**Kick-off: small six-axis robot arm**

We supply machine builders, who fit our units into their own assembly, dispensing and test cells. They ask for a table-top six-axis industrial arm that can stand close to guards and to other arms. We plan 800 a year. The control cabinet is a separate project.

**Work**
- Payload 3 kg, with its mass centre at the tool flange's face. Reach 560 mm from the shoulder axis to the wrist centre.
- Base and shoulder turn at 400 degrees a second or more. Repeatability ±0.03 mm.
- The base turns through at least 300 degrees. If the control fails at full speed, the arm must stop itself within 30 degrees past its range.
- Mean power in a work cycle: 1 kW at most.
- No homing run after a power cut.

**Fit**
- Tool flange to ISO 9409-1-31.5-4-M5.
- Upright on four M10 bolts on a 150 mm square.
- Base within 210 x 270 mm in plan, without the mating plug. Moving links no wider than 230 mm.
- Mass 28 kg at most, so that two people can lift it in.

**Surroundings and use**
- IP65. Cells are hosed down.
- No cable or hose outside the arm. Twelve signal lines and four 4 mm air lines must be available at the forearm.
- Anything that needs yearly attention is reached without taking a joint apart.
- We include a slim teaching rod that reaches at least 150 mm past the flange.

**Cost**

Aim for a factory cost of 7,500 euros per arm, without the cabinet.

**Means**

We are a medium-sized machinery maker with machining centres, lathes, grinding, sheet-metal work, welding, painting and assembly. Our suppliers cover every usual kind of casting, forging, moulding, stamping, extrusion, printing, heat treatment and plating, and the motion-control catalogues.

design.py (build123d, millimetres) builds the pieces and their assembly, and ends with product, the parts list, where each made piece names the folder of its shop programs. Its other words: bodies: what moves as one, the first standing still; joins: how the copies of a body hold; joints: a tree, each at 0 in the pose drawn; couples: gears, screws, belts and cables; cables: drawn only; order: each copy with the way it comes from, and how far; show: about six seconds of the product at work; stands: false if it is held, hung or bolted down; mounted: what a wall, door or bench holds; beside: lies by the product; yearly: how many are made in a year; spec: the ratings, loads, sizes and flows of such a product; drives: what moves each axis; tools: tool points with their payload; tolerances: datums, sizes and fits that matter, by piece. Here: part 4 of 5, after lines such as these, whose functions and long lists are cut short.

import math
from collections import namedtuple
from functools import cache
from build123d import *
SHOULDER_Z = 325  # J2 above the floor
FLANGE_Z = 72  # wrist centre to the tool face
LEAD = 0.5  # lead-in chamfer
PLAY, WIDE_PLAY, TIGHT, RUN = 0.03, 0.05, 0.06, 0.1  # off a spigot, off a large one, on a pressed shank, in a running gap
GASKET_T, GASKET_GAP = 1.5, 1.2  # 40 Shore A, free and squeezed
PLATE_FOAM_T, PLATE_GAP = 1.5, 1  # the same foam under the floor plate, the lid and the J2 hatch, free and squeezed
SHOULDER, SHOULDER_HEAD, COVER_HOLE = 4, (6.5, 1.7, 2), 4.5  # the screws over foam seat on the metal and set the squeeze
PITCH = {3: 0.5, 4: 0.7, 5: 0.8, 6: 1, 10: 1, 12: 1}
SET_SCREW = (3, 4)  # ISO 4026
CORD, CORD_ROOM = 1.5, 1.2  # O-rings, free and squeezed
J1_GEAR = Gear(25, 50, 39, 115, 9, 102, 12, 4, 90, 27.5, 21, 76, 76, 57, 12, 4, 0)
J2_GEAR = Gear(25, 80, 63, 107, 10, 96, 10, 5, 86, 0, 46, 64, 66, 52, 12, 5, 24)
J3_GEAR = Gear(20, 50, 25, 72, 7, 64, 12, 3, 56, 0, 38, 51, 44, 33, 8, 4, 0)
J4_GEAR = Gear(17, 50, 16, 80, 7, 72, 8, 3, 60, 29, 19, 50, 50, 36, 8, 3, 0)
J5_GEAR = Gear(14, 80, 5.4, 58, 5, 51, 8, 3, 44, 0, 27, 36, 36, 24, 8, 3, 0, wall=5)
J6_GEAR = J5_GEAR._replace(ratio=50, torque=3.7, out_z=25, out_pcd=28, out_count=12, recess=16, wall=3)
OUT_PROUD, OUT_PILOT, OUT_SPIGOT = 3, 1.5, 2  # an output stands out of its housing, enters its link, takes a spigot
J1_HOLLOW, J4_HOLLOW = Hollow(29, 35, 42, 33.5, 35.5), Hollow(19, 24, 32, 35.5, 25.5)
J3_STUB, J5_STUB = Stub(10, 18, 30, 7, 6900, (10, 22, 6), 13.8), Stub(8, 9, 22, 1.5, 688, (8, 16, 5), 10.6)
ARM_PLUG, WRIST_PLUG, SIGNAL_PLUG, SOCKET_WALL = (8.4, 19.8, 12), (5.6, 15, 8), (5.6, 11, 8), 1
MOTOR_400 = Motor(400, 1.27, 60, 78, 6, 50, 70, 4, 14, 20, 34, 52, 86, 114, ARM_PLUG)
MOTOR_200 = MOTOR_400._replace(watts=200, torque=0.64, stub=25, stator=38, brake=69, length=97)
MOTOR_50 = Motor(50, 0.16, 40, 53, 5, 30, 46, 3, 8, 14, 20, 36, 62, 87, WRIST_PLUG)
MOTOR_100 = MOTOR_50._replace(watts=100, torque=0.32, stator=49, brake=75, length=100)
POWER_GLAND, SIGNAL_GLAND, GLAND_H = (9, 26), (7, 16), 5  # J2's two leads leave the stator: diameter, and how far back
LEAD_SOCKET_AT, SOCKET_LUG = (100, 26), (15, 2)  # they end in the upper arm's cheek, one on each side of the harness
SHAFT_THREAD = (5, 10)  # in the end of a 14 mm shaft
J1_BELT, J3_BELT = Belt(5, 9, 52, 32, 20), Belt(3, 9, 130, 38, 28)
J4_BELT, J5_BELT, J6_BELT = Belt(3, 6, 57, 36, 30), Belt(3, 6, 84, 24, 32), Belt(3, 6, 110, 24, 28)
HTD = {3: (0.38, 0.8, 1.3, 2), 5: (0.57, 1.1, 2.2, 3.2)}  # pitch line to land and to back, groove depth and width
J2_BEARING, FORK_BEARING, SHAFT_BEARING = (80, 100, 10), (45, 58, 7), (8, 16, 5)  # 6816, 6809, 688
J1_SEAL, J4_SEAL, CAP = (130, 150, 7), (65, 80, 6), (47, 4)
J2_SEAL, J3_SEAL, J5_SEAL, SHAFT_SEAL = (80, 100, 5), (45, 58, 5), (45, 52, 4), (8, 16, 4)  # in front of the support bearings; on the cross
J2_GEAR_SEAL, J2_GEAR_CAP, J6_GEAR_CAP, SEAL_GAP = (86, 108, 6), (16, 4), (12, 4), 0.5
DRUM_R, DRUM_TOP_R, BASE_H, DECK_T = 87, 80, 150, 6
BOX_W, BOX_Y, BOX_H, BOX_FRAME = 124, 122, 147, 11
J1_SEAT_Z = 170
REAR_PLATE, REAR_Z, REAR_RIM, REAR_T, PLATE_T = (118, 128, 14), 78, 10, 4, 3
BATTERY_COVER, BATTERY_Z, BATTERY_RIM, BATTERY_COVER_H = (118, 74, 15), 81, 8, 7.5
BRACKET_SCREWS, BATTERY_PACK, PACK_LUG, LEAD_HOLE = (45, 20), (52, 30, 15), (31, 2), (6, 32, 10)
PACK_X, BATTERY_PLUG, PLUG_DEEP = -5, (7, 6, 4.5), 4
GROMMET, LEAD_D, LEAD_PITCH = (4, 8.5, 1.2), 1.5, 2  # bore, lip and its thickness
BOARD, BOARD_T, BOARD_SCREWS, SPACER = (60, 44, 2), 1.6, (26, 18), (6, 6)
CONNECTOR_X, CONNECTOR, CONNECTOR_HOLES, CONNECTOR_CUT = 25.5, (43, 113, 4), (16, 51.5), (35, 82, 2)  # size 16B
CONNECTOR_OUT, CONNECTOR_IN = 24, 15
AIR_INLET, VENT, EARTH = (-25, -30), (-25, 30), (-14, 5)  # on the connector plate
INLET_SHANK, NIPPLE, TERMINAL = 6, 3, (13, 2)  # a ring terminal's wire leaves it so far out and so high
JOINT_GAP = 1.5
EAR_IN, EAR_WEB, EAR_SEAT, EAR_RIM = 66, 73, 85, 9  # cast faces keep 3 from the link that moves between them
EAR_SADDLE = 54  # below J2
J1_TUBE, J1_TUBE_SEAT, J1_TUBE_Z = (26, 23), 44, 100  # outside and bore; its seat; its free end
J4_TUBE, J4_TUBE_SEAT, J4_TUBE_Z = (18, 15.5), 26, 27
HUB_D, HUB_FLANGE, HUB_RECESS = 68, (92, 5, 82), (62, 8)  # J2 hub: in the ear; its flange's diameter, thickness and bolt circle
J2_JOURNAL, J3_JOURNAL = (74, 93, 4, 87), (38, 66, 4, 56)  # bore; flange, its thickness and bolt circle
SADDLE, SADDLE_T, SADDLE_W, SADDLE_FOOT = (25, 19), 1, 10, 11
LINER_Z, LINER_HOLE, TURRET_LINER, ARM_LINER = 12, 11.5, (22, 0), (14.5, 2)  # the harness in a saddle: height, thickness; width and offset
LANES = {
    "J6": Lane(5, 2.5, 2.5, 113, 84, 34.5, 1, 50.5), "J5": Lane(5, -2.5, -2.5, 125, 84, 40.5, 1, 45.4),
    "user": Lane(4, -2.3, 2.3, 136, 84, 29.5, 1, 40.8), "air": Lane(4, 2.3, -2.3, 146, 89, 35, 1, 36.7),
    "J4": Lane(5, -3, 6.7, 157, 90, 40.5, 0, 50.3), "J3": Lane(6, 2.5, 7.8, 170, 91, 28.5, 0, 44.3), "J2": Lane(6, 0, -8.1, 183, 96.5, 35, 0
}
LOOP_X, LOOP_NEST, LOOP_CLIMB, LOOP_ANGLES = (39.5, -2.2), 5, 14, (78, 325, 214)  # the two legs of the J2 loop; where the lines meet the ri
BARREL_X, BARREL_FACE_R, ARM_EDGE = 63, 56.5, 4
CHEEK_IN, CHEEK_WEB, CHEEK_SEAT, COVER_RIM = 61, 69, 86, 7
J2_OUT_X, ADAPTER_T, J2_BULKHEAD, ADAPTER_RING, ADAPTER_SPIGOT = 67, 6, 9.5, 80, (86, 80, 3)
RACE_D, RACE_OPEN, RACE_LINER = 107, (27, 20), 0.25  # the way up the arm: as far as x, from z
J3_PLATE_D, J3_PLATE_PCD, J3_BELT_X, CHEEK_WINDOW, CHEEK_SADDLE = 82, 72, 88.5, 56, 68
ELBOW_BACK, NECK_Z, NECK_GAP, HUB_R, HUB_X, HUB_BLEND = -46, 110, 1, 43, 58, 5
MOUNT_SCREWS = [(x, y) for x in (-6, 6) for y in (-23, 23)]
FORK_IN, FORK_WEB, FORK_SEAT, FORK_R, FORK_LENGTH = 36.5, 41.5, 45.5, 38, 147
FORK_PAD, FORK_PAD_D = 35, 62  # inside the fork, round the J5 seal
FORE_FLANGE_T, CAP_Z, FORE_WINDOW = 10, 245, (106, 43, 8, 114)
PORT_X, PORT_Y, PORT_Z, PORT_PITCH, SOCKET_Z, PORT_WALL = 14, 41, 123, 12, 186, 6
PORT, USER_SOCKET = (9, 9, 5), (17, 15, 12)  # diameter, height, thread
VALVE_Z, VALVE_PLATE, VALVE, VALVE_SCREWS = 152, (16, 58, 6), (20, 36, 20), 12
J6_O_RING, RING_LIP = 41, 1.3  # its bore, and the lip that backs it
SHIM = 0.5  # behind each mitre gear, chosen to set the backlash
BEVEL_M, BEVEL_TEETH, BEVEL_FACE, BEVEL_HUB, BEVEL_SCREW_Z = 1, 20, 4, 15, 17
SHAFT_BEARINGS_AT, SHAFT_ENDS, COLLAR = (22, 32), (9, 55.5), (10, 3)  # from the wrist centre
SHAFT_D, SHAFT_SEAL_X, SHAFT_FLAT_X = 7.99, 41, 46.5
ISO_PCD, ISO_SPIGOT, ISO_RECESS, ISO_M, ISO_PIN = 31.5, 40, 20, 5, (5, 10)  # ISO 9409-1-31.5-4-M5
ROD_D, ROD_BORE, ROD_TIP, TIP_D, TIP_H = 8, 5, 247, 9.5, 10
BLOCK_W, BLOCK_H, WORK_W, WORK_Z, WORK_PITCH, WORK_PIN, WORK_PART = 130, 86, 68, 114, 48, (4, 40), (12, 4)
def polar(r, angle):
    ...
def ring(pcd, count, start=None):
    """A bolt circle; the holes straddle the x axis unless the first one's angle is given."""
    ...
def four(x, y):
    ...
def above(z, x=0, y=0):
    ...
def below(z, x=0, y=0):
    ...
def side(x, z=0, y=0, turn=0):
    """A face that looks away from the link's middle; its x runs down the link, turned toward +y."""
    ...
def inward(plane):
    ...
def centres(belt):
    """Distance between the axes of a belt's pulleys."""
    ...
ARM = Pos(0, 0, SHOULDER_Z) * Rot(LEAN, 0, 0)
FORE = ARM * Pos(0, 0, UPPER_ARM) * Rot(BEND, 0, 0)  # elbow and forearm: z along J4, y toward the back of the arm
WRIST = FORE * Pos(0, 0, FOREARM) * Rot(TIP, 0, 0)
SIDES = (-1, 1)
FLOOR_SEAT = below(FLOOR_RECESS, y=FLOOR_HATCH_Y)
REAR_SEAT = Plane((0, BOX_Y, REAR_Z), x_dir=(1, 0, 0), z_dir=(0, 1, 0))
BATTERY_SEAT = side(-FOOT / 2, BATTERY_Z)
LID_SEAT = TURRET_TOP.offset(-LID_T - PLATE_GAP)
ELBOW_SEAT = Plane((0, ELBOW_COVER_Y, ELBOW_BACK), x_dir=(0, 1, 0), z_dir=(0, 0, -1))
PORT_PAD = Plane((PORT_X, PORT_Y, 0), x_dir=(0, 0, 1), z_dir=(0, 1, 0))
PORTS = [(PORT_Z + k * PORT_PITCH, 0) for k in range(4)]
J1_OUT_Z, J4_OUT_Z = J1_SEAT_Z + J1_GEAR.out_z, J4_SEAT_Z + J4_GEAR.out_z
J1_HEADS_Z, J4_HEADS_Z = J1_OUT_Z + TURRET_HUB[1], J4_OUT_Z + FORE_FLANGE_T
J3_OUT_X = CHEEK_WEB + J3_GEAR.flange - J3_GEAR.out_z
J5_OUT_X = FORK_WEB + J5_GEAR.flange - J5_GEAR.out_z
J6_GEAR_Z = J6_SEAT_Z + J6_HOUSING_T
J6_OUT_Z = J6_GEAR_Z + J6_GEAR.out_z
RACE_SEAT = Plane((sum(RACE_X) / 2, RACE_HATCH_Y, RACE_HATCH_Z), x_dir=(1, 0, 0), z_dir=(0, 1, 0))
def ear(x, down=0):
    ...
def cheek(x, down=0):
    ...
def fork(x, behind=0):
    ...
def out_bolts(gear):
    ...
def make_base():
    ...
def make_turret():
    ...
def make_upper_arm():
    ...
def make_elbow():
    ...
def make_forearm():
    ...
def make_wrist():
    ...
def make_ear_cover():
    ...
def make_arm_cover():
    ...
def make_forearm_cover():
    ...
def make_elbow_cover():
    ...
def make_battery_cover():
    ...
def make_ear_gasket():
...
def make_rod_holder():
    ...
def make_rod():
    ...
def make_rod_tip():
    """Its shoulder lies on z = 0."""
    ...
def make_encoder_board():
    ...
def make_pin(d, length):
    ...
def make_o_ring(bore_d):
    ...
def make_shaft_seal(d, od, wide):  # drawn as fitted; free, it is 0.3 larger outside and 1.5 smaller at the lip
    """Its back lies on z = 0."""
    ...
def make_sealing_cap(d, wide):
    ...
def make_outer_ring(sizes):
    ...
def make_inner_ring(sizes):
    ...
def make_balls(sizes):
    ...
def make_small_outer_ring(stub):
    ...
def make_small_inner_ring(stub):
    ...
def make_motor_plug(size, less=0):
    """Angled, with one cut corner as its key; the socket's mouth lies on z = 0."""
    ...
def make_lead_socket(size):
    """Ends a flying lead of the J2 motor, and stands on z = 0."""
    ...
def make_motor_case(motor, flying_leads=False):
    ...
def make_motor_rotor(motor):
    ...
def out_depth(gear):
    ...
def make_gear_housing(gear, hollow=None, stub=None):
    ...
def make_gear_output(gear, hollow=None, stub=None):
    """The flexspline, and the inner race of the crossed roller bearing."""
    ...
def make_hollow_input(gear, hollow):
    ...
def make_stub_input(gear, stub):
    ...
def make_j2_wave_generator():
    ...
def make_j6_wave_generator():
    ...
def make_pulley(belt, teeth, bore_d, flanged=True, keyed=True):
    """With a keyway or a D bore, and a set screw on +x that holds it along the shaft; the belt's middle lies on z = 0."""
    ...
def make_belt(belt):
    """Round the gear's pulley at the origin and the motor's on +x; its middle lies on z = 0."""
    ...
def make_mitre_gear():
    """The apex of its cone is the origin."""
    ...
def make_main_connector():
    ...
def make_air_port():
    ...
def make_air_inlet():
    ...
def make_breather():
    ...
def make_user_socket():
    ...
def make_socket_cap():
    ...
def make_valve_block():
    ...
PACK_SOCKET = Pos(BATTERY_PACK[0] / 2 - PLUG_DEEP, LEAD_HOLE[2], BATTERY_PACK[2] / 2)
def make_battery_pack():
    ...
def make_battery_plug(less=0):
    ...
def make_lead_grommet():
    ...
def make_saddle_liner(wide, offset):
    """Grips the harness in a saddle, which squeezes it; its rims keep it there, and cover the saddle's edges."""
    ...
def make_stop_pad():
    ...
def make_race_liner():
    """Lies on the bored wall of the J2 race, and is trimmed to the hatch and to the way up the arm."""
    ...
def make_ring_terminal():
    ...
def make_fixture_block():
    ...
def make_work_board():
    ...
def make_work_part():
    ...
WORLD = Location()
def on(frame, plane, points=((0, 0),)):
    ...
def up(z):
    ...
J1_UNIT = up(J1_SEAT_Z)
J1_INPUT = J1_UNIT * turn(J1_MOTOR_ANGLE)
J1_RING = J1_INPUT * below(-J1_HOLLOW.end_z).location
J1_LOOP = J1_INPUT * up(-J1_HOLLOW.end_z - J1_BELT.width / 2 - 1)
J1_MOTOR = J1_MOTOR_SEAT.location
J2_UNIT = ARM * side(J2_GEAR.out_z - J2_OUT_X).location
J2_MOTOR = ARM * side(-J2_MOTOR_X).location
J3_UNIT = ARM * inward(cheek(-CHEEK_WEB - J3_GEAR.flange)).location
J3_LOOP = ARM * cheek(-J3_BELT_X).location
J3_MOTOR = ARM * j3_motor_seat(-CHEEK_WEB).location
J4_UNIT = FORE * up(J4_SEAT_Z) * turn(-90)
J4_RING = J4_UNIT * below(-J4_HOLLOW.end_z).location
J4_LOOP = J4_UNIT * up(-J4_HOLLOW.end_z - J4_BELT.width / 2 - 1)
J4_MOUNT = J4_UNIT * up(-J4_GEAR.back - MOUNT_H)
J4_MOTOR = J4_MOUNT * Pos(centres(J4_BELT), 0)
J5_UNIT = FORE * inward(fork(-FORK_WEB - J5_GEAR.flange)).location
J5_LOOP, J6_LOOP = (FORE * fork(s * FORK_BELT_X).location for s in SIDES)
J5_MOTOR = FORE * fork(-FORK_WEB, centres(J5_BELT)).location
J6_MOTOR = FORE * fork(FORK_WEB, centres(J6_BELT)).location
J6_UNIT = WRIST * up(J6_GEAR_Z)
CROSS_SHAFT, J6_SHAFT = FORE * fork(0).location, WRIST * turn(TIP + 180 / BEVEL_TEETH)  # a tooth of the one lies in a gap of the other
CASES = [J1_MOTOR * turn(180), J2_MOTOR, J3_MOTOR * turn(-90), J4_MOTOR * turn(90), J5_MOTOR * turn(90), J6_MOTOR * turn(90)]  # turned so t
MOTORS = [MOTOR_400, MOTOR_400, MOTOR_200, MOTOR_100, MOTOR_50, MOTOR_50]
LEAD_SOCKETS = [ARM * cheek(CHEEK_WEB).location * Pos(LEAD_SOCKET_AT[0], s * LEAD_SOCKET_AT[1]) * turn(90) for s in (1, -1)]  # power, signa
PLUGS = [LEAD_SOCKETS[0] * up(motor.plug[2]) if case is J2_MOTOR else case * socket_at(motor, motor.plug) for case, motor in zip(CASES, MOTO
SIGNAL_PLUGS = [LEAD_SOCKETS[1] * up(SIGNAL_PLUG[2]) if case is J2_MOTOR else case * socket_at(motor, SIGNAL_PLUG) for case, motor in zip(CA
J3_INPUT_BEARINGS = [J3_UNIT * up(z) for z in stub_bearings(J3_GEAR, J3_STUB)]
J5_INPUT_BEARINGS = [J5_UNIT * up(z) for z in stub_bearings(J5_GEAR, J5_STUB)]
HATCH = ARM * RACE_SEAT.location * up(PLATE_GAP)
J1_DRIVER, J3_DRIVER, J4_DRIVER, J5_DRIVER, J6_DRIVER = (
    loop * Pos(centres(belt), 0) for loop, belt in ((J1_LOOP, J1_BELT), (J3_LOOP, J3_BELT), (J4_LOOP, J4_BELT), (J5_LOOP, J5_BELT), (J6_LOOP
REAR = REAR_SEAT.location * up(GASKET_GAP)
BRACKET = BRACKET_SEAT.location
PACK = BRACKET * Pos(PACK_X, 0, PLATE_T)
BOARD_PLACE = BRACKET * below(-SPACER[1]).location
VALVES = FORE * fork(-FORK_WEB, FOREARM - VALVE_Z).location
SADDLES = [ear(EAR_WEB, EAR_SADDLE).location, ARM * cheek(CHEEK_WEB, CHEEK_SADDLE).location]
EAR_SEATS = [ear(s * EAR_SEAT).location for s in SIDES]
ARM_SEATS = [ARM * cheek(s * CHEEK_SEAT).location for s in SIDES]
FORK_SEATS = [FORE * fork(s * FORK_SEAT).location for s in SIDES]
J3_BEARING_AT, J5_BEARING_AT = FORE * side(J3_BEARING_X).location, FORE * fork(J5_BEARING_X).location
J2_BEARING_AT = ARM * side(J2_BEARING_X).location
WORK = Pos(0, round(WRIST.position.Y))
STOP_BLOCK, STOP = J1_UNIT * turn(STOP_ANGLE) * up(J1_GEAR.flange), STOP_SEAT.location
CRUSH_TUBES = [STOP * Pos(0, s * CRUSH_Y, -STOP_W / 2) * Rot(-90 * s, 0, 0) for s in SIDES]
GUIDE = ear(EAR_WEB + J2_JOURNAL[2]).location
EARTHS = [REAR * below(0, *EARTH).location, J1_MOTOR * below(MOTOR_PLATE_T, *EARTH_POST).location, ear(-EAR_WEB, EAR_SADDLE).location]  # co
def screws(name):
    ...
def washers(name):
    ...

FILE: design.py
# ================================================================ harness
# A motor's line is no jacketed cable but loose, greased ETFE cores in a braid: three phases and earth of 0.5 mm2 (1.5 across) for J1 to J3
# and 0.3 mm2 (1.2) for J4 to J6, and a screened, sheathed signal cable (3) for brake and encoder, which leaves the braid near the motor for
# a plug of its own. They are laid side by side, so that a turning joint lays them into a long helix and doesn't wring them. J1: they twist
# from the slack loop in the base to the turret's saddle. J2: each line, in a PTFE sleeve there, stands still in the journal's guide and rolls
# as a U in the barrel's race, which the lines fill from drum to liner, so that none can pass another. They are laid after motor and drum
# are in, with the arm leaning fully back: the U then lies under the open hatch, where it is also looked at each year. J3 and J4: they hang
# free for 340 mm, from the arm's saddle through a loop in the elbow to the valve plate, and fill a third of the J4 tube. Ties hold them on the
# J1 motor plate, the J2 drum and the valve plate. Contacts are crimped before threading and pushed into their plugs after it. The ties,
# and the plugs on the board, are left undrawn
def spot(frame, x, y, z):
    return (frame * Pos(x, y, z)).position


def beside(path, offset):
    """The corners of one cable that keeps its place in a bundle along a path of (body, point)."""
    ways = [(b - a).normalized() for (_, a), (_, b) in zip(path, path[1:])]
    out = []
    for (body, point), a, b in zip(path[1:], ways, [*ways[1:], ways[-1]]):
        out.append((body, point + offset - a * (offset.dot(b) / (1 + a.dot(b)))))
        offset = offset - (a + b) * (offset.dot(b) / (1 + a.dot(b)))
    return out


def cable(d, finish, *path):
    """Straight runs between the corners (body, point) of a path, and bends of 3.2 diameters; a point that comes with its direction is kept."""
    ways = [(b[1] - a[1]).normalized() for a, b in zip(path, path[1:])]
    through = [(*path[0], ways[0])]
    for (body, point, *way), a, b in zip(path[1:], ways, ways[1:]):
        reach = max(3.2 * d * math.tan(math.radians(a.get_angle(b)) / 2), 2)
        through += [(body, point, *way)] if way else [(body, point - a * reach, a), (body, point + b * reach, b)]
    through.append((*path[-1], ways[-1]))
    return {"d": d, "finish": finish, "through": [[body, listed(point), listed(way)] for body, point, way in through]}


def listed(vector):
    return [round(v, 3) for v in vector]


def in_cheek(x, down, across=0):
    return "upper arm", spot(ARM * cheek(x, down).location, 0, across, 0)


def elbow(*points):
    return [("elbow", spot(FORE, *p)) for p in points]


def fore(*points):
    return [("forearm", spot(FORE, *p)) for p in points]


IN_TUBE, INSERT_Y = ("turret", Vector(0, 0, J1_SEAT_Z)), BOX_Y + GASKET_GAP + REAR_T - CONNECTOR_IN
WINDOW, EAR_LANE, CHEEK_LANE = centres(J3_BELT), EAR_WEB + LINER_Z, CHEEK_WEB + LINER_Z
DOWN_PATH = [IN_TUBE, *(("base", Vector(p)) for p in ((0, 0, 34), (40, 42, 34), (40, 58, 92), (CONNECTOR_X, INSERT_Y - 12, 92), (CONNECTOR_X, INSERT_Y, 92)))]
UP_PATH = [IN_TUBE, *(("turret", Vector(p)) for p in ((0, 0, 212), (72, 0, 212), (73.8, 0, 245), (EAR_LANE, 0, 263), (EAR_LANE, 0, SHOULDER_Z - EAR_SADDLE + SADDLE_W / 2)))]
ARM_PATH = [
    in_cheek(42, WINDOW + 40), in_cheek(42, WINDOW + 22), in_cheek(42, WINDOW), in_cheek(CHEEK_LANE, WINDOW), in_cheek(CHEEK_LANE, 0),
    *elbow((36, 0, 0), (22, 26, -28), (-20, 8, -20), (0, 0, 14)), *fore((0, 0, J4_HEADS_Z + 8)),
]


def round_j2(lane):
    """Points with their directions: round the J2 motor in the ear, through the guide, and along the U in the barrel. Angles start below the axis and rise through the front."""
    (out, back), (meet, apex, leave) = (x + s * lane.nest * LOOP_NEST for x, s in zip(LOOP_X, SIDES)), LOOP_ANGLES
    bend, groove_r, half = 3.8 * lane.d, (J2_JOURNAL[0] - lane.d) / 2, (out - back) / 2
    swing, turn_back = math.degrees(bend / groove_r), math.degrees(half / lane.loop_r)
    bend_at, landed = lane.groove - swing, lane.groove + swing
    settled = landed + 55

    def ease(a, b, t):
        return a + (b - a) * (1 - math.cos(math.pi * t)) / 2

    def radius(angle):  # the line leaves its lane in the ear over the last 60 degrees before its groove
        return ease(groove_r, lane.ear_r, min((lane.groove - angle) / 60, 1))

    def climb(angle):  # in the race it climbs over the lines that come in after it
        return ease(groove_r, lane.loop_r, min((angle - lane.groove) / (LOOP_CLIMB * math.sqrt(lane.loop_r - groove_r)), 1)), angle

    legs = [  # body; number of points; x, radius and angle as t runs from 0 to 1
        ("turret", math.ceil((bend_at - meet) / 30), lambda t: (lane.ear_x, radius(meet + t * (bend_at - meet)), meet + t * (bend_at - meet))),
        ("turret", 3, lambda t: (lane.ear_x - bend * (1 - polar(1, 90 * t)[0]), radius(bend_at + swing * polar(1, 90 * t)[1]), bend_at + swing * polar(1, 90 * t)[1])),
        ("turret", 1, lambda t: (lane.ear_x - bend + t * (LOOP_X[0] + 2 * bend - lane.ear_x), groove_r, lane.groove)),
        ("turret", 5, lambda t: (LOOP_X[0] + bend * (1 - polar(1, 90 * t)[1]), *climb(lane.groove + swing * (1 - polar(1, 90 * t)[0])))),
        ("turret", 5, lambda t: (ease(LOOP_X[0], out, min(t / 0.6, 1)), *climb(landed + t * (settled - landed)))),
        ("turret", 5, lambda t: (out, lane.loop_r, settled + t * (apex - settled))),
        ("upper arm", 4, lambda t: (back + half * (1 + polar(1, 180 * t)[0]), lane.loop_r, apex + turn_back * polar(1, 180 * t)[1])),
        ("upper arm", 3, lambda t: (back, lane.loop_r, apex + t * (leave - apex))),
    ]

    def place(x, r, angle):
        down, front = polar(r, angle)
        return Vector(x, -front, SHOULDER_Z - down)

    steps = [(body, leg, k / count) for body, count, leg in legs for k in range(int(count))] + [(*legs[-1][::2], 1)]
    return [(body, place(*leg(t)), (place(*leg(t + 0.001)) - place(*leg(t))).normalized()) for body, leg, t in steps]


def lower_trunk(x, y):
    """From the connector, through the slack loop in the base, to the J1 tube; x and y are the line's place in it."""
    return beside(DOWN_PATH, Vector(x, y))[::-1]


def trunk(name, count):
    """One line from the connector across J1 and J2, and so many corners further up the arm."""
    lane, along = LANES[name], Plane(ARM * cheek(CHEEK_WEB).location)
    *turret, saddle = beside(UP_PATH, Vector(lane.u, lane.v))
    arm = beside(ARM_PATH, along.z_dir * lane.u + along.y_dir * lane.v)[:count]
    loop, rising = round_j2(lane), Vector(0, 0, 1)
    chord, mean = (loop[0][1] - saddle[1]).normalized(), (rising + loop[0][2]).normalized()
    swerve = ("turret", (saddle[1] + loop[0][1]) / 2, chord * 2 * mean.dot(chord) - mean)
    return [*lower_trunk(lane.u, lane.v), *turret, (*saddle, rising), swerve, *loop, *((*first, -along.x_dir) for first in arm[:1]), *arm[1:]]


def into(body, place, size, way, out):
    """The last two points of a cable that enters a plug from its outside (x) or from a flank (y)."""
    thick, wide, high = size
    return [(body, spot(place, way[0] * (thick / 2 + by), way[1] * (wide / 2 + by), high / 2)) for by in (out, 0)]


def motor_line(axis, body, way, out, *path):
    return cable(6 if axis < 4 else 5, "orange rubber", *path, *into(body, PLUGS[axis - 1], MOTORS[axis - 1].plug, way, out))


def signal_line(axis, body, way, out, *path):
    """Lies in the braid of its motor's line, whose diameter includes it, until the two part."""
    return cable(3, "black rubber", *path, *into(body, SIGNAL_PLUGS[axis - 1], SIGNAL_PLUG, way, out))


def flying_lead(d, finish, socket, size, gland, *path):
    """From a socket in the cheek to its gland on the J2 motor."""
    return cable(d, finish, ("upper arm", spot(socket, 0, -size[1] / 2, size[2] / 2)), *path,
                 *(("upper arm", spot(J2_MOTOR, -MOTOR_400.frame / 2 - GLAND_H - out, 0, -gland[1])) for out in (30, 0)))


VALVE_X, PORT_END = VALVE[2] - FORK_WEB, PORT_Y - PORT_WALL - NIPPLE
LEAD_Z = PLATE_T + BATTERY_PACK[2] / 2
LEAD_PATH = [(PACK_X + BATTERY_PACK[0] / 2, LEAD_Z), (LEAD_HOLE[1], LEAD_Z), (LEAD_HOLE[1], -10), (BOARD[0] / 2 - 6, -10)]
LUGS = [spot(place, TERMINAL[0], 0, TERMINAL[1]) for place in EARTHS]
EARTH_LOOP = [(39, 98, LUGS[1].Z), (52, 98, 108), (52, 58, 108), *((CONNECTOR_X + 10, y, 114) for y in (58, INSERT_Y))]  # slack, so that the connector plate can be laid aside
CABLES = [
    motor_line(1, "base", (1, 0), 16, ("base", Vector(CONNECTOR_X + 8, INSERT_Y, 56)), ("base", Vector(CONNECTOR_X + 8, 40, 50))),
    signal_line(1, "base", (1, 0), 10, ("base", Vector(CONNECTOR_X, INSERT_Y, 48)), ("base", Vector(CONNECTOR_X, INSERT_Y - 12, 48))),
    motor_line(2, "upper arm", (0, -1), 14, *trunk("J2", 0), in_cheek(42, WINDOW + 32, 18), in_cheek(42, WINDOW + 4, 18), in_cheek(87, WINDOW + 4, 18)),
    signal_line(2, "upper arm", (0, -1), 14, *trunk("J2", 0), in_cheek(33, WINDOW + 30, 12), in_cheek(33, WINDOW + 4, -16), in_cheek(81, WINDOW + 4, -16)),
    motor_line(3, "upper arm", (0, -1), 25, *trunk("J3", 0)),
    signal_line(3, "upper arm", (1, 0), 13, *trunk("J3", 0)),
    motor_line(4, "elbow", (0, -1), 20, *trunk("J4", 6)),
    signal_line(4, "elbow", (0, 1), 10, *trunk("J4", 6)),
    motor_line(5, "forearm", (0, 1), 13, *trunk("J5", 9), *fore((16, -25, 152), (31, -28, 186))),
    signal_line(5, "forearm", (0, -1), 10, *trunk("J5", 9), *fore((28, -4, 136), (31, 27, 156))),
    motor_line(6, "forearm", (0, 1), 13, *trunk("J6", 9), *fore((-32, 25, 140))),
    signal_line(6, "forearm", (0, -1), 10, *trunk("J6", 9), *fore((-22, -25, 140))),
    flying_lead(6, "orange rubber", LEAD_SOCKETS[0], ARM_PLUG, POWER_GLAND, in_cheek(CHEEK_WEB + 6, WINDOW - 20, LEAD_SOCKET_AT[1]),
                in_cheek(CHEEK_WEB + 9, WINDOW + 16, 22), in_cheek(48, WINDOW + 22, -20)),
    flying_lead(3, "black rubber", LEAD_SOCKETS[1], SIGNAL_PLUG, SIGNAL_GLAND, in_cheek(CHEEK_WEB + 4, WINDOW - 6, -22), in_cheek(40, WINDOW - 6, -22), in_cheek(32, WINDOW + 34, -36)),
    cable(4, "grey rubber", *trunk("user", 9), *fore((4, 28, 150), (PORT_X, 30, SOCKET_Z - USER_SOCKET[2] / 2 + 1))),
    cable(4, "blue plastic", ("base", spot(REAR, *AIR_INLET, REAR_T - INLET_SHANK - NIPPLE)), *(("base", Vector(x, 103, REAR_Z - AIR_INLET[1])) for x in (AIR_INLET[0], 44)),
          *trunk("air", 9)[2:], *fore((VALVE_X - 8, 0, VALVE_Z - 20), (VALVE_X - 8, 0, VALVE_Z - VALVE[0] / 2))),
    *[cable(3, "blue plastic", *fore((VALVE_X, 2 + 4 * k, VALVE_Z - 7.5 + 5 * k), (PORT_X, 2 + 4 * k, z), (PORT_X, PORT_END, z))) for k, (z, _) in enumerate(PORTS)],
    # The valves' lead is three of the user line's 15 cores of 0.08 mm2, and lies in its braid until they part
    cable(2, "grey rubber", *trunk("user", 9), *fore((4, 28, 150), (VALVE_X - 6, 29, VALVE_Z + 6), (VALVE_X - 6, VALVE[1] / 2, VALVE_Z + 6))),
    *[cable(LEAD_D, f"{colour} rubber", *(("base", spot(BRACKET, x, LEAD_HOLE[2] + s * LEAD_PITCH / 2, z)) for x, z in LEAD_PATH)) for colour, s in zip(("black", "red"), SIDES)],
    cable(4, "grey rubber", ("base", spot(BOARD_PLACE, 0, 0, BOARD_T)), *(("base", Vector(p)) for p in ((-40, 0, BATTERY_Z), (-20, -30, BATTERY_Z), (30, -30, 70), (52, 30, 66), (CONNECTOR_X + 10, INSERT_Y, 66)))),
    cable(2.5, "yellow rubber", ("base", LUGS[0]), ("base", spot(REAR, CONNECTOR_X - (CONNECTOR_CUT[0] - 1) / 2, EARTH[1], -3))),
    cable(2.5, "yellow rubber", ("base", LUGS[1]), *(("base", Vector(p)) for p in EARTH_LOOP)),
    cable(2.5, "yellow rubber", *lower_trunk(-8, -1), *(("turret", Vector(p)) for p in ((-8, -1, 212), (-72, 0, 212), (LUGS[2].X, 0, 246), LUGS[2]))),
]

if __name__ == "__main__":
    motor_400, motor_200, motor_100, motor_50 = (make_motor_case(motor) for motor in (MOTOR_400, MOTOR_200, MOTOR_100, MOTOR_50))
    rotor_400, rotor_200, rotor_100, rotor_50 = (make_motor_rotor(motor) for motor in (MOTOR_400, MOTOR_200, MOTOR_100, MOTOR_50))
    ear_cover, arm_cover, forearm_cover = make_ear_cover(), make_arm_cover(), make_forearm_cover()
    ear_gasket, arm_gasket, forearm_gasket = make_ear_gasket(), make_arm_gasket(), make_forearm_gasket()
    outer_6809, inner_6809, balls_6809 = make_outer_ring(FORK_BEARING), make_inner_ring(FORK_BEARING), make_balls(FORK_BEARING)
    outer_688, inner_688, shaft_spacer = make_small_outer_ring(J5_STUB), make_small_inner_ring(J5_STUB), tube(COLLAR[0], SHAFT_BEARING[0] + RUN, SHAFT_BEARING[2])
    outer_6900, inner_6900, signal_plug = make_small_outer_ring(J3_STUB), make_small_inner_ring(J3_STUB), make_motor_plug(SIGNAL_PLUG)
    saddle, wrist_motor_plate, bevel_shaft, mitre_gear = make_cable_saddle(), make_wrist_motor_plate(), make_bevel_shaft(), make_mitre_gear()
    board_spacer, air_port, work_pin = tube(SPACER[0], 3.2, SPACER[1]), make_air_port(), make_pin(*WORK_PIN)
    large_plug, small_plug, shim = make_motor_plug(ARM_PLUG), make_motor_plug(WRIST_PLUG), tube(COLLAR[0], SHAFT_BEARING[0] + RUN, SHIM)
    crush_tube, stop_pad = make_j1_crush_tube(), make_stop_pad()
    ring_terminal, shafts = make_ring_terminal(), (CROSS_SHAFT, J6_SHAFT)
    assembly = Compound(children=[
        WORLD * make_base(),  # Base-1
        up(BASE_H) * make_j1_seal_track(),  # J1 seal track-1
        J1_UNIT * make_gear_housing(J1_GEAR, J1_HOLLOW),  # J1 gear housing-1
        J1_UNIT * make_gear_output(J1_GEAR, J1_HOLLOW),  # J1 gear output-1
        J1_INPUT * make_hollow_input(J1_GEAR, J1_HOLLOW),  # J1 gear input-1
        J1_RING * make_j1_pulley(),  # J1 pulley-1

        STOP_BLOCK * make_j1_stop_block(),  # J1 stop block-1
        CASES[0] * motor_400,  # J1 motor-1
        *[place * large_plug for place in PLUGS[:3]],  # Arm motor plug
        *[place * signal_plug for place in SIGNAL_PLUGS],  # Signal plug
        J1_MOTOR * rotor_400,  # J1 rotor-1
        J1_MOTOR * make_j1_motor_plate(),  # J1 motor plate-1
        J1_DRIVER * make_pulley(J1_BELT, J1_BELT.motor_teeth, MOTOR_400.shaft),  # J1 motor pulley-1
        J1_LOOP * make_belt(J1_BELT),  # J1 belt-1
        FLOOR_SEAT.location * make_floor_gasket(),  # Floor gasket-1
        FLOOR_SEAT.location * up(PLATE_GAP) * make_floor_plate(),  # Floor plate-1
        REAR_SEAT.location * make_connector_gasket(),  # Connector gasket-1
        REAR * make_connector_plate(),  # Connector plate-1
        REAR * Pos(CONNECTOR_X, 0, REAR_T) * make_main_connector(),  # Main connector-1
        REAR * Pos(*AIR_INLET, REAR_T) * make_air_inlet(),  # Air inlet-1
        REAR * Pos(*VENT, REAR_T) * make_breather(),  # Breather-1
        *[place * ring_terminal for place in EARTHS],  # Earth terminal
        BRACKET * make_battery_bracket(),  # Battery bracket-1
        BRACKET * Pos(*LEAD_HOLE[1:]) * make_lead_grommet(),  # Lead grommet-1
        PACK * make_battery_pack(),  # Battery pack-1
        PACK * PACK_SOCKET * make_battery_plug(),  # Battery plug-1
        *[place * board_spacer for place in on(BRACKET, below(0), four(*BOARD_SCREWS))],  # Board spacer
        BOARD_PLACE * make_encoder_board(),  # Encoder board-1
        BATTERY_SEAT.location * make_battery_gasket(),  # Battery gasket-1
        BATTERY_SEAT.location * up(GASKET_GAP) * make_battery_cover(),  # Battery cover-1

        WORLD * make_turret(),  # Turret-1
        below(BASE_H + JOINT_GAP + J1_SEAL[2] + 0.5).location * make_shaft_seal(*J1_SEAL),  # J1 seal-1
        STOP * make_j1_stop_slider(),  # J1 stop slider-1
        *[place * crush_tube for place in CRUSH_TUBES],  # J1 crush tube
        *[place * stop_pad for place in CRUSH_TUBES],  # J1 stop buffer
        STOP * make_j1_stop_keeper(),  # J1 stop keeper-1
        up(J1_OUT_Z) * make_j1_guide_tube(),  # J1 guide tube-1
        up(J1_TUBE_Z) * make_j1_guide_funnel(),  # J1 guide funnel-1
        LID_SEAT.location * make_lid_gasket(),  # Lid gasket-1
        LID_SEAT.location * up(PLATE_GAP) * make_lid(),  # Lid-1
        ear(-J2_OUT_X).location * make_j2_hub(),  # J2 hub-1
        ear(EAR_WEB).location * make_j2_journal(),  # J2 journal-1
        GUIDE * make_j2_cable_guide(),  # J2 cable guide-1
        inward(ear(1 - J2_OUT_X - HUB_RECESS[1])).location * make_sealing_cap(*J2_GEAR_CAP),  # J2 gear cap-1
        *[place * saddle for place in SADDLES],  # Cable saddle
        SADDLES[0] * make_saddle_liner(*TURRET_LINER),  # Turret saddle liner-1
        SADDLES[1] * make_saddle_liner(*ARM_LINER),  # Arm saddle liner-1
        *[place * ear_gasket for place in EAR_SEATS],  # Ear gasket
        *[place * up(GASKET_GAP) * ear_cover for place in EAR_SEATS],  # Ear cover

        ARM * make_upper_arm(),  # Upper arm-1
        J2_UNIT * make_gear_housing(J2_GEAR),  # J2 gear housing-1
        ear(J2_GEAR.out_z - J2_OUT_X).location * make_gear_output(J2_GEAR),  # J2 gear output-1
        J2_UNIT * make_j2_wave_generator(),  # J2 gear input-1
        J2_MOTOR * make_j2_adapter(),  # J2 adapter-1
        J2_UNIT * up(-CORD_ROOM / 2) * make_o_ring(ADAPTER_RING),  # J2 O-ring-1
        ARM * inward(side(LEAD - BARREL_X)).location * make_shaft_seal(*J2_GEAR_SEAL),  # J2 gear seal-1
        CASES[1] * make_motor_case(MOTOR_400, flying_leads=True),  # J2 motor-1
        J2_MOTOR * make_j2_cable_drum(),  # J2 cable drum-1
        ARM * make_race_liner(),  # J2 race liner-1
        ARM * RACE_SEAT.location * make_j2_hatch_gasket(),  # J2 hatch gasket-1
        HATCH * make_j2_hatch(),  # J2 hatch-1
        HATCH * make_j2_hatch_shoe(),  # J2 hatch shoe-1
        LEAD_SOCKETS[0] * make_lead_socket(ARM_PLUG),  # J2 lead socket-1
        LEAD_SOCKETS[1] * make_lead_socket(SIGNAL_PLUG),  # J2 signal socket-1
        ARM * side(BARREL_X - J2_SEAL[2]).location * make_shaft_seal(*J2_SEAL),  # J2 seal-1
        J2_MOTOR * rotor_400,  # J2 rotor-1
        J2_BEARING_AT * make_outer_ring(J2_BEARING),  # J2 bearing outer ring-1
        J2_BEARING_AT * make_balls(J2_BEARING),  # J2 bearing balls-1
        J2_BEARING_AT * make_inner_ring(J2_BEARING),  # J2 bearing inner ring-1
        J3_UNIT * make_gear_housing(J3_GEAR, stub=J3_STUB),  # J3 gear housing-1
        FORE * inward(side(-J3_OUT_X - J3_GEAR.out_z)).location * make_gear_output(J3_GEAR, stub=J3_STUB),  # J3 gear output-1
        J3_UNIT * make_stub_input(J3_GEAR, J3_STUB),  # J3 gear input-1
        *[place * outer_6900 for place in J3_INPUT_BEARINGS],  # J3 input bearing outer ring
        *[place * inner_6900 for place in J3_INPUT_BEARINGS],  # J3 input bearing inner ring
        J3_LOOP * make_pulley(J3_BELT, J3_BELT.gear_teeth, J3_STUB.d, flanged=False),  # J3 pulley-1
        CASES[2] * motor_200,  # J3 motor-1
        J3_DRIVER * up(CHEEK_WEB - J3_BELT_X) * rotor_200,  # J3 rotor-1
        J3_MOTOR * make_j3_motor_plate(),  # J3 motor plate-1
        J3_DRIVER * make_pulley(J3_BELT, J3_BELT.motor_teeth, MOTOR_200.shaft),  # J3 motor pulley-1
        J3_LOOP * make_belt(J3_BELT),  # J3 belt-1
        ARM * cheek(CHEEK_WEB).location * make_j3_journal(),  # J3 journal-1
        *[place * arm_gasket for place in ARM_SEATS],  # Arm gasket
        *[place * up(GASKET_GAP) * arm_cover for place in ARM_SEATS],  # Arm cover

        FORE * make_elbow(),  # Elbow-1
        FORE * side(HUB_X - J3_SEAL[2]).location * make_shaft_seal(*J3_SEAL),  # J3 seal-1
        *[place * outer_6809 for place in (J3_BEARING_AT, J5_BEARING_AT)],  # Support bearing outer ring
        *[place * balls_6809 for place in (J3_BEARING_AT, J5_BEARING_AT)],  # Support bearing balls
        *[place * inner_6809 for place in (J3_BEARING_AT, J5_BEARING_AT)],  # Support bearing inner ring
        J4_UNIT * make_gear_housing(J4_GEAR, J4_HOLLOW),  # J4 gear housing-1
        J4_UNIT * make_gear_output(J4_GEAR, J4_HOLLOW),  # J4 gear output-1
        J4_UNIT * make_hollow_input(J4_GEAR, J4_HOLLOW),  # J4 gear input-1
        J4_RING * make_j4_pulley(),  # J4 pulley-1
        J4_MOUNT * make_j4_motor_mount(),  # J4 motor mount-1
        CASES[3] * motor_100,  # J4 motor-1
        *[place * small_plug for place in PLUGS[3:]],  # Wrist motor plug
        J4_MOTOR * rotor_100,  # J4 rotor-1
        J4_DRIVER * make_pulley(J4_BELT, J4_BELT.motor_teeth, MOTOR_100.shaft),  # J4 motor pulley-1
        J4_LOOP * make_belt(J4_BELT),  # J4 belt-1
        FORE * below(NECK_Z - LEAD).location * make_shaft_seal(*J4_SEAL),  # J4 seal-1
        FORE * ELBOW_SEAT.location * make_elbow_gasket(),  # Elbow gasket-1
        FORE * ELBOW_SEAT.location * up(GASKET_GAP) * make_elbow_cover(),  # Elbow cover-1

        FORE * make_forearm(),  # Forearm-1
        FORE * up(J4_OUT_Z) * make_j4_guide_tube(),  # J4 guide tube-1
        FORE * up(J4_TUBE_Z) * make_j4_guide_funnel(),  # J4 guide funnel-1
        FORE * below(NECK_Z + NECK_GAP).location * make_j4_seal_track(),  # J4 seal track-1
        FORE * fork(FORK_PAD + J5_SEAL[2]).location * Rot(180, 0, 0) * make_shaft_seal(*J5_SEAL),  # J5 seal-1
        FORE * below(CAP_Z + CAP[1] + 1).location * make_sealing_cap(*CAP),  # Sealing cap-1
        J5_UNIT * make_gear_housing(J5_GEAR, stub=J5_STUB),  # J5 gear housing-1
        WRIST * inward(side(-J5_OUT_X - J5_GEAR.out_z)).location * make_gear_output(J5_GEAR, stub=J5_STUB),  # J5 gear output-1
        J5_UNIT * make_stub_input(J5_GEAR, J5_STUB),  # J5 gear input-1
        *[place * outer_688 for place in J5_INPUT_BEARINGS],  # J5 input bearing outer ring
        *[place * inner_688 for place in J5_INPUT_BEARINGS],  # J5 input bearing inner ring
        J5_LOOP * make_pulley(J5_BELT, J5_BELT.gear_teeth, J5_STUB.d, flanged=False),  # J5 pulley-1
        J5_DRIVER * make_pulley(J5_BELT, J5_BELT.motor_teeth, MOTOR_50.shaft),  # J5 motor pulley-1
        J6_LOOP * make_pulley(J6_BELT, J6_BELT.gear_teeth, SHAFT_BEARING[0], flanged=False, keyed=False),  # Cross pulley-1
        CASES[4] * motor_50,  # J5 motor-1
        J5_MOTOR * rotor_50,  # J5 rotor-1
        J5_LOOP * make_belt(J5_BELT),  # J5 belt-1
        CASES[5] * motor_50,  # J6 motor-1
        J6_MOTOR * rotor_50,  # J6 rotor-1
        J6_DRIVER * make_pulley(J6_BELT, J6_BELT.motor_teeth, MOTOR_50.shaft),  # J6 motor pulley-1
        J6_LOOP * make_belt(J6_BELT),  # J6 belt-1
        *[place * wrist_motor_plate for place in (J5_MOTOR, J6_MOTOR)],  # Wrist motor plate
        VALVES * make_valve_plate(),  # Valve plate-1
        VALVES * make_valve_block(),  # Valve block-1
        *[place * air_port for place in on(FORE, PORT_PAD, PORTS)],  # Air port
        FORE * PORT_PAD.location * Pos(SOCKET_Z, 0) * make_user_socket(),  # User socket-1
        FORE * PORT_PAD.location * Pos(SOCKET_Z, 0) * make_socket_cap(),  # Socket cap-1
        *[place * forearm_gasket for place in FORK_SEATS],  # Forearm gasket
        *[place * up(GASKET_GAP) * forearm_cover for place in FORK_SEATS],  # Forearm cover

        WRIST * make_wrist(),  # Wrist-1
        WRIST * side(0).location * make_wrist_cartridge(),  # Wrist cartridge-1
        WRIST * make_j6_input_housing(),  # J6 input housing-1
        *[place * bevel_shaft for place in shafts],  # Bevel shaft
        *[place * mitre_gear for place in shafts],  # Mitre gear
        *[place * up(SHAFT_BEARINGS_AT[0] - SHIM) * shim for place in shafts],  # Mitre shim
        WRIST * inward(side(SHAFT_SEAL_X + SHAFT_SEAL[2])).location * make_shaft_seal(*SHAFT_SEAL),  # Cross shaft seal-1
        *[place * up(z) * outer_688 for place in shafts for z in SHAFT_BEARINGS_AT],  # Shaft bearing outer ring
        *[place * up(z) * inner_688 for place in shafts for z in SHAFT_BEARINGS_AT],  # Shaft bearing inner ring
        *[place * up(SHAFT_BEARINGS_AT[0] + SHAFT_BEARING[2]) * shaft_spacer for place in shafts],  # Shaft spacer
        J6_UNIT * make_gear_housing(J6_GEAR),  # J6 gear housing-1
        J6_UNIT * make_gear_output(J6_GEAR),  # J6 gear output-1
        J6_SHAFT * up(J6_GEAR_Z) * make_j6_wave_generator(),  # J6 gear input-1
        WRIST * up(J6_OUT_Z - OUT_PROUD + CORD_ROOM / 2) * make_o_ring(J6_O_RING),  # J6 O-ring-1
        WRIST * make_wrist_ring(),  # Wrist ring-1
        WRIST * make_tool_flange(),  # Tool flange-1
        WRIST * below(FLANGE_Z - 5).location * make_sealing_cap(*J6_GEAR_CAP),  # J6 gear cap-1

        WRIST * Pos(*ISO_PIN_AT[0], FLANGE_Z - ISO_PIN[1] / 2) * make_pin(*ISO_PIN),  # Tool pin-1
        WRIST * make_tool_body(),  # Tool body-1
        WRIST * make_rod_holder(),  # Rod holder-1
        WRIST * up(ROD_START) * make_rod(),  # Rod-1
        WRIST * up(ROD_TIP - TIP_H) * make_rod_tip(),  # Rod tip-1
        WORK * make_fixture_block(),  # Fixture block-1
        *[place * work_pin for place in on(WORK, above(WORK_Z - WORK_PIN[1]), four(WORK_PITCH / 2, WORK_PITCH / 2))],  # Fixture pin
        WORK * up(WORK_Z) * make_work_board(),  # Work board-1
        WORK * up(WORK_Z + BOARD_T) * make_work_part(),  # Work part-1

        *[place * washer for place, washer in washers("J1 plate screw")],  # J1 plate washer
        *[place * washer for place, washer in washers("J3 plate screw")],  # J3 plate washer
        *[place * washer for place, washer in washers("J4 plate screw")],  # J4 plate washer
        *[place * washer for place, washer in washers("J5 plate screw")],  # J5 plate washer
        *[place * washer for place, washer in washers("J6 plate screw")],  # J6 plate washer
        *[place * screw for place, screw in screws("J1 gear screw")],  # J1 gear screw
        *[place * screw for place, screw in screws("J1 stop screw")],  # J1 stop screw
        *[place * screw for place, screw in screws("J1 pulley screw")],  # J1 pulley screw
        *[place * screw for place, screw in screws("J1 motor screw")],  # J1 motor screw
        *[place * screw for place, screw in screws("J1 plate screw")],  # J1 plate screw
        *[place * screw for place, screw in screws("J1 motor set screw")],  # J1 motor set screw
        *[place * screw for place, screw in screws("Floor plate screw")],  # Floor plate screw
        *[place * screw for place, screw in screws("Connector plate screw")],  # Connector plate screw
        *[place * screw for place, screw in screws("Connector screw")],  # Connector screw
        *[place * screw for place, screw in screws("Plate earth screw")],  # Plate earth screw
        *[place * screw for place, screw in screws("Base earth screw")],  # Base earth screw
        *[place * screw for place, screw in screws("Turret earth screw")],  # Turret earth screw
        *[place * screw for place, screw in screws("Bracket screw")],  # Bracket screw
        *[place * screw for place, screw in screws("Battery screw")],  # Battery screw
        *[place * screw for place, screw in screws("Board screw")],  # Board screw
        *[place * screw for place, screw in screws("Battery cover screw")],  # Battery cover screw
        *[place * screw for place, screw in screws("J1 output screw")],  # J1 output screw
        *[place * screw for place, screw in screws("J2 hub screw")],  # J2 hub screw
        *[place * screw for place, screw in screws("J2 output screw")],  # J2 output screw
        *[place * screw for place, screw in screws("J2 journal screw")],  # J2 journal screw
        *[place * screw for place, screw in screws("Turret saddle screw")],  # Turret saddle screw
        *[place * screw for place, screw in screws("Turret plug")],  # Turret plug
        *[place * screw for place, screw in screws("Lid screw")],  # Lid screw
        *[place * screw for place, screw in screws("Ear cover screw")],  # Ear cover screw
        *[place * screw for place, screw in screws("J2 gear screw")],  # J2 gear screw
        *[place * screw for place, screw in screws("J2 motor screw")],  # J2 motor screw
        *[place * screw for place, screw in screws("J3 gear screw")],  # J3 gear screw
        *[place * screw for place, screw in screws("J3 motor screw")],  # J3 motor screw
        *[place * screw for place, screw in screws("J3 plate screw")],  # J3 plate screw
        *[place * screw for place, screw in screws("J3 gear set screw")],  # J3 gear set screw
        *[place * screw for place, screw in screws("J3 motor set screw")],  # J3 motor set screw
        *[place * screw for place, screw in screws("J3 journal screw")],  # J3 journal screw
        *[place * screw for place, screw in screws("Arm saddle screw")],  # Arm saddle screw
        *[place * screw for place, screw in screws("Arm cover screw")],  # Arm cover screw
        *[place * screw for place, screw in screws("J3 output screw")],  # J3 output screw
        *[place * screw for place, screw in screws("J4 gear screw")],  # J4 gear screw
        *[place * screw for place, screw in screws("J4 pulley screw")],  # J4 pulley screw
        *[place * screw for place, screw in screws("J4 plate screw")],  # J4 plate screw
        *[place * screw for place, screw in screws("J4 motor screw")],  # J4 motor screw
        *[place * screw for place, screw in screws("J4 motor set screw")],  # J4 motor set screw
        *[place * screw for place, screw in screws("Elbow cover screw")],  # Elbow cover screw
        *[place * screw for place, screw in screws("J4 output screw")],  # J4 output screw
        *[place * screw for place, screw in screws("J5 gear screw")],  # J5 gear screw
        *[place * screw for place, screw in screws("J5 motor screw")],  # J5 motor screw
        *[place * screw for place, screw in screws("J6 motor screw")],  # J6 motor screw
        *[place * screw for place, screw in screws("J5 plate screw")],  # J5 plate screw
        *[place * screw for place, screw in screws("J6 plate screw")],  # J6 plate screw
        *[place * screw for place, screw in screws("J5 gear set screw")],  # J5 gear set screw
        *[place * screw for place, screw in screws("J5 motor set screw")],  # J5 motor set screw
        *[place * screw for place, screw in screws("J6 motor set screw")],  # J6 motor set screw
        *[place * screw for place, screw in screws("Valve screw")],  # Valve screw
        *[place * screw for place, screw in screws("Valve plate screw")],  # Valve plate screw
        *[place * screw for place, screw in screws("Forearm cover screw")],  # Forearm cover screw
        *[place * screw for place, screw in screws("J5 output screw")],  # J5 output screw
        *[place * screw for place, screw in screws("Cartridge screw")],  # Cartridge screw
        *[place * screw for place, screw in screws("J6 gear screw")],  # J6 gear screw
        *[place * screw for place, screw in screws("Cross pulley set screw")],  # Cross pulley set screw
        *[place * screw for place, screw in screws("Cross gear set screw")],  # Cross gear set screw
        *[place * screw for place, screw in screws("J6 mitre set screw")],  # J6 mitre set screw
        *[place * screw for place, screw in screws("Flange screw")],  # Flange screw
        *[place * screw for place, screw in screws("Tool screw")],  # Tool screw
        *[place * screw for place, screw in screws("Rod clamp screw")],  # Rod clamp screw
        *[place * screw for place, screw in screws("Keeper screw")],  # Keeper screw
        *[place * screw for place, screw in screws("Guide screw")],  # Guide screw
        *[place * screw for place, screw in screws("J2 shaft screw")],  # J2 shaft screw
        *[place * screw for place, screw in screws("Lead socket screw")],  # Lead socket screw
        *[place * screw for place, screw in screws("J2 hatch screw")],  # J2 hatch screw
        *[place * screw for place, screw in screws("J2 shoe screw")],  # J2 shoe screw
        *[place * screw for place, screw in screws("J6 shaft screw")],  # J6 shaft screw
        *[place * screw for place, screw in screws("Grease plug")],  # Grease plug
        *[place * screw for place, screw in screws("Upper arm plug")],  # Upper arm plug
    ])


# ================================================================ the product
ORANGE, BLACK = "#f29a1f paint", "#1c1c1e paint"


def made(name, material, finish):
    return {name: {"folder": name.lower().replace(" ", "_"), "material": material, "finish": finish}}


def bought(name, material, finish, grams, **more):
    return {"bought": name, "material": material, "finish": finish, "grams": grams, **more}


def threads(m, points, start, end, male=False):
    return [{"male": male, "d": m, "pitch": PITCH[m], "from": listed((x, y, start)), "to": listed((x, y, end))} for x, y in points]


def cross_thread(z, start, end):
    return [{"male": False, "d": SET_SCREW[0], "pitch": PITCH[SET_SCREW[0]], "from": [start, 0, z], "to": listed((end, 0, z))}]


def servo(axis, grams):
    motor = MOTORS[axis - 1]
    name = f"AC servo motor {motor.watts} W, 200 V, {motor.torque} N m, 6000 rpm, {motor.frame} mm frame, with 24 V brake {max(motor.torque, 0.32) if motor.frame < 60 else 1.3} N m and 17-bit absolute encoder"
    name += ", with shaft oil seal" * (motor is MOTOR_400)  # keeps the J2 gear's grease from the brake; J1 takes the same motor, so that the two can't be mixed up
    end = threads(SHAFT_THREAD[0], [(0, 0)], motor.stub, motor.stub - SHAFT_THREAD[1]) if motor is MOTOR_400 else []
    return {f"J{axis} motor": bought(name, "aluminium, steel and copper", "black paint", round(0.78 * grams)), f"J{axis} rotor": bought(name, "steel", "bright steel", round(0.22 * grams), threads=end)}


def reducer(axis, gear, grams, hollow=None, stub=None):
    drive_end = (f"hollow input {hollow.bore}" + " with non-contact seals" * (gear is J4_GEAR) if hollow
                 else f"input shaft {stub.d} in two shielded ball bearings {stub.code}" if stub else f"output circle {gear.out_pcd}")
    name = f"strain wave reducer{', short cup' * (axis > 4)}, size {gear.size}, {gear.ratio} to 1, {gear.torque} N m, with crossed roller output bearing{' and output seal to IP65' * (axis in (2, 3, 5, 6))}, {drive_end}"
    return {
        f"J{axis} gear housing": bought(name, "alloy steel", "grey steel", grams[0], threads=threads(3, MOUNT_SCREWS, -gear.back, 6 - gear.back) if gear is J4_GEAR else []),
        f"J{axis} gear output": bought(name, "bearing steel", "bright steel", grams[1], threads=threads(gear.out_screw, out_bolts(gear), gear.out_z, gear.out_z - out_depth(gear))),
        f"J{axis} gear input": bought(name, "alloy steel", "bright steel", grams[2], threads=threads(3, ring(hollow.pcd, 6), -hollow.end_z, 7 - hollow.end_z) if hollow else []),
        **{f"J{axis} input bearing {part} ring": bought(name, "bearing steel", "ground steel", g) for part, g in zip(("outer", "inner"), grams[3:])},
    }


def pulley(belt, teeth, bore_d, grams, form="keyway, flanged"):
    return bought(f"timing pulley HTD {belt.pitch}M, {teeth} teeth, {belt.width} mm belt, bore {bore_d}, {form}, without hub", "aluminium 6061", "aluminium", grams,
                  threads=cross_thread(0, bore_d / 2, tooth_radius(belt, teeth) - HTD[belt.pitch][2]))


def timing_belt(belt, grams):
    return bought(f"timing belt HTD {belt.pitch}M, {belt.pitch} mm pitch, {belt.width} wide, endless, {belt.pitch * belt.teeth} long, {belt.teeth} teeth", "rubber", "black rubber", grams, flexible=True)


def thin_bearing(name, sizes, code, grams):
    sold = "deep groove ball bearing {}-2RS C3, {} x {} x {}".format(code, *sizes)
    return {f"{name} {part}": bought(sold, "bearing steel", "ground steel", g) for part, g in zip(("outer ring", "inner ring", "balls"), grams)}


def shaft_seal(sizes, grams):
    return bought("rotary shaft seal {} x {} x {}, type A, nbr".format(*sizes), "rubber", "black rubber", grams)


def end_cap(sizes, finish, grams):
    return bought("end cap seal {} x {}, nbr".format(*sizes), "rubber", finish, grams)


def fastener(screw):
    if screw.standard != "shoulder":
        return {"bought": f"{screw.standard} M{screw.m}x{screw.length}"}
    return bought(f"shoulder screw M{screw.m} x {screw.length}, shoulder {SHOULDER} x {screw.grip:g}, low head with hexagon socket, locking patch", "stainless steel", "stainless steel", 0.9,
                  threads=threads(screw.m, [(0, 0)], -screw.grip, -screw.grip - screw.length, True))


PIECES = {
    # The foundry delivers the castings heat treated to T6; their steps leave that out
    **made("Base", "aluminium A356", BLACK),
    **{k: v for name in ("Turret", "Upper arm", "Elbow", "Forearm", "Wrist") for k, v in made(name, "aluminium A356", ORANGE).items()},
    **{k: v for name in ("Ear", "Arm", "Elbow", "Forearm") for k, v in made(f"{name} cover", "PC-ABS", "#f29a1f plastic").items()},
    **made("Battery cover", "PC-ABS", "#1c1c1e plastic"),
    **made("Connector gasket", "rubber NBR", "black rubber"),
    **{k: v for name in ("Floor", "Lid", "J2 hatch", "Battery", "Ear", "Arm", "Elbow") for k, v in made(f"{name} gasket", "foam", "black rubber").items()},  # closed-cell CR
    **made("Forearm gasket", "foam", "black rubber"),  # soft closed-cell CR, ASTM D1056 2C1; a firmer grade lifts the cover's tail, which has no screw
    **made("Floor plate", "aluminium 5052-H32", BLACK),
    **made("Connector plate", "mild steel S235", BLACK),
    **{k: v for name in ("Lid", "J2 hatch") for k, v in made(name, "aluminium 5052-H32", ORANGE).items()},
    **{k: v for name in ("Battery bracket", "J1 motor plate", "J3 motor plate", "Wrist motor plate", "Valve plate") for k, v in made(name, "mild steel S235", "zinc steel").items()},
    **made("Cable saddle", "steel DC01", "zinc steel"),
    **{k: v for name in ("J1 pulley", "J4 pulley", "J2 adapter", "J4 motor mount", "J6 input housing") for k, v in made(name, "aluminium 6061-T6", "aluminium").items()},
    **{k: v for name in ("J1 guide tube", "J4 guide tube") for k, v in made(name, "aluminium 6061-T6", "dark grey paint").items()},  # coated with PTFE, on which the cables slide
    **{k: v for name in ("J2 hub", "J2 journal", "J3 journal", "Wrist cartridge") for k, v in made(name, "aluminium 7075-T6", "aluminium").items()},
    **made("Rod", "stainless steel 304", "stainless steel"),
    **{k: v for name in ("Tool flange", "Rod tip") for k, v in made(name, "stainless steel 303", "stainless steel").items()},
    **{k: v for name in ("J1 stop block", "J1 stop slider", "J1 stop keeper") for k, v in made(name, "alloy steel 42CrMo4", "blackened steel").items()},
    **made("J1 crush tube", "aluminium 6061-T4", "aluminium"),
    **{k: v for name in ("J1 seal track", "J4 seal track", "Bevel shaft") for k, v in made(name, "stainless steel 420", "ground steel").items()},
    **{k: v for name in ("J1 guide funnel", "J4 guide funnel", "J2 cable guide", "J2 hatch shoe") for k, v in made(name, "acetal (POM)", "white plastic").items()},
    **made("J2 cable drum", "PTFE", "white plastic"),
    **made("Wrist ring", "aluminium 6061-T6", BLACK),
    **made("Tool body", "aluminium 6061-T6", ORANGE),
    **made("Rod holder", "aluminium 6061-T6", "aluminium"),
    **made("Encoder board", "FR4", "green"),
    "Fixture block": bought("fixture block 130 x 130 x 86", "acetal", "#1c1c1e plastic", 2040, prop=True),
    "Fixture pin": {"bought": "ISO2338 {}x{}".format(*WORK_PIN), "finish": "blackened steel", "prop": True},
    "Work board": bought("circuit board 68 x 68, the workpiece", "FR4", "#5f8f5a plastic", 14, prop=True),
    "Work part": bought("lens 12 x 4 on the workpiece", "PC", "white plastic", 0.5, prop=True),
    **servo(1, 1500), **servo(2, 1500), **servo(3, 1100), **servo(4, 620), **servo(5, 510), **servo(6, 510),
    "Arm motor plug": bought("sealed power plug, angled, keyed, with latch, 3 poles and earth in separate chambers, 4 mm pitch, 250 V 10 A, IP65", "PA6", "black plastic", 4),

    "Wrist motor plug": bought("sealed power plug, angled, keyed, with latch, 3 poles and earth in separate chambers, 3 mm pitch, 250 V 5 A, IP65", "PA6", "black plastic", 1.5),
    "Signal plug": bought("sealed brake and encoder plug, angled, keyed, with latch, 8 poles, 2 mm pitch, 50 V 2 A, IP65", "PA6", "white plastic", 1.2),
    "J2 lead socket": bought("sealed power socket, keyed, with screw lug, 3 poles and earth in separate chambers, 4 mm pitch, 250 V 10 A, IP65", "PA6", "black plastic", 4),
    "J2 signal socket": bought("sealed brake and encoder socket, keyed, with screw lug, 8 poles, 2 mm pitch, 50 V 2 A, IP65", "PA6", "white plastic", 1.5),
    "J2 race liner": bought(f"self-adhesive polyester insulating film, {RACE_LINER} thick, cut to shape", "PET", "white plastic", 4, flexible=True),
    **reducer(1, J1_GEAR, (1428, 420, 200), J1_HOLLOW), **reducer(2, J2_GEAR, (940, 360, 200)), **reducer(3, J3_GEAR, (345, 155, 130, 7, 3), stub=J3_STUB),
    **reducer(4, J4_GEAR, (650, 170, 180), J4_HOLLOW), **reducer(5, J5_GEAR, (222, 80, 62, 3, 1), stub=J5_STUB), **reducer(6, J6_GEAR, (205, 80, 60)),
    "J1 motor pulley": pulley(J1_BELT, J1_BELT.motor_teeth, MOTOR_400.shaft, 17),
    "J3 pulley": pulley(J3_BELT, J3_BELT.gear_teeth, J3_STUB.d, 24, "keyway, plain"),
    "J3 motor pulley": pulley(J3_BELT, J3_BELT.motor_teeth, MOTOR_200.shaft, 11),
    "J4 motor pulley": pulley(J4_BELT, J4_BELT.motor_teeth, MOTOR_100.shaft, 11),
    "J5 pulley": pulley(J5_BELT, J5_BELT.gear_teeth, J5_STUB.d, 6, "keyway, plain"),
    "J5 motor pulley": pulley(J5_BELT, J5_BELT.motor_teeth, MOTOR_50.shaft, 13),
    "Cross pulley": pulley(J6_BELT, J6_BELT.gear_teeth, SHAFT_BEARING[0], 6, "with a flat, plain"),
    "J6 motor pulley": pulley(J6_BELT, J6_BELT.motor_teeth, MOTOR_50.shaft, 10),
    "J1 belt": timing_belt(J1_BELT, 9), "J3 belt": timing_belt(J3_BELT, 7), "J4 belt": timing_belt(J4_BELT, 2), "J5 belt": timing_belt(J5_BELT, 3), "J6 belt": timing_belt(J6_BELT, 4),
    "Mitre gear": bought(f"mitre gear, module {BEVEL_M}, {BEVEL_TEETH} teeth, bore 8 with a flat, hardened, lapped in pairs", "steel C45", "blackened steel", 14, threads=cross_thread(BEVEL_SCREW_Z, SHAFT_BEARING[0] / 2, BEVEL_HUB / 2)),
    **thin_bearing("J2 bearing", J2_BEARING, 6816, (70, 63, 19)), **thin_bearing("Support bearing", FORK_BEARING, 6809, (19, 16, 5)),
    **{f"Shaft bearing {part} ring": bought("deep groove ball bearing 688-2Z C3, {} x {} x {}".format(*SHAFT_BEARING), "bearing steel", "ground steel", g) for part, g in (("outer", 3), ("inner", 1))},
    "Shaft spacer": bought("spacer sleeve 8 x 10 x 5, ground", "steel", "bright steel", 1),
    "Mitre shim": bought(f"shim ring 8 x 10 x {SHIM}, from a set in steps of 0.05", "steel", "bright steel", 0.1),
    "J1 seal": shaft_seal(J1_SEAL, 60), "J2 seal": shaft_seal(J2_SEAL, 25), "J2 gear seal": shaft_seal(J2_GEAR_SEAL, 27), "J3 seal": shaft_seal(J3_SEAL, 9),
    "J4 seal": shaft_seal(J4_SEAL, 20), "J5 seal": shaft_seal(J5_SEAL, 3), "Cross shaft seal": shaft_seal(SHAFT_SEAL, 1),
    "Sealing cap": end_cap(CAP, ORANGE, 9),  # painted after fitting
    "J2 gear cap": end_cap(J2_GEAR_CAP, "black rubber", 1), "J6 gear cap": end_cap(J6_GEAR_CAP, "black rubber", 0.6),
    "J2 O-ring": {"bought": f"ORING {ADAPTER_RING}x{CORD}"},
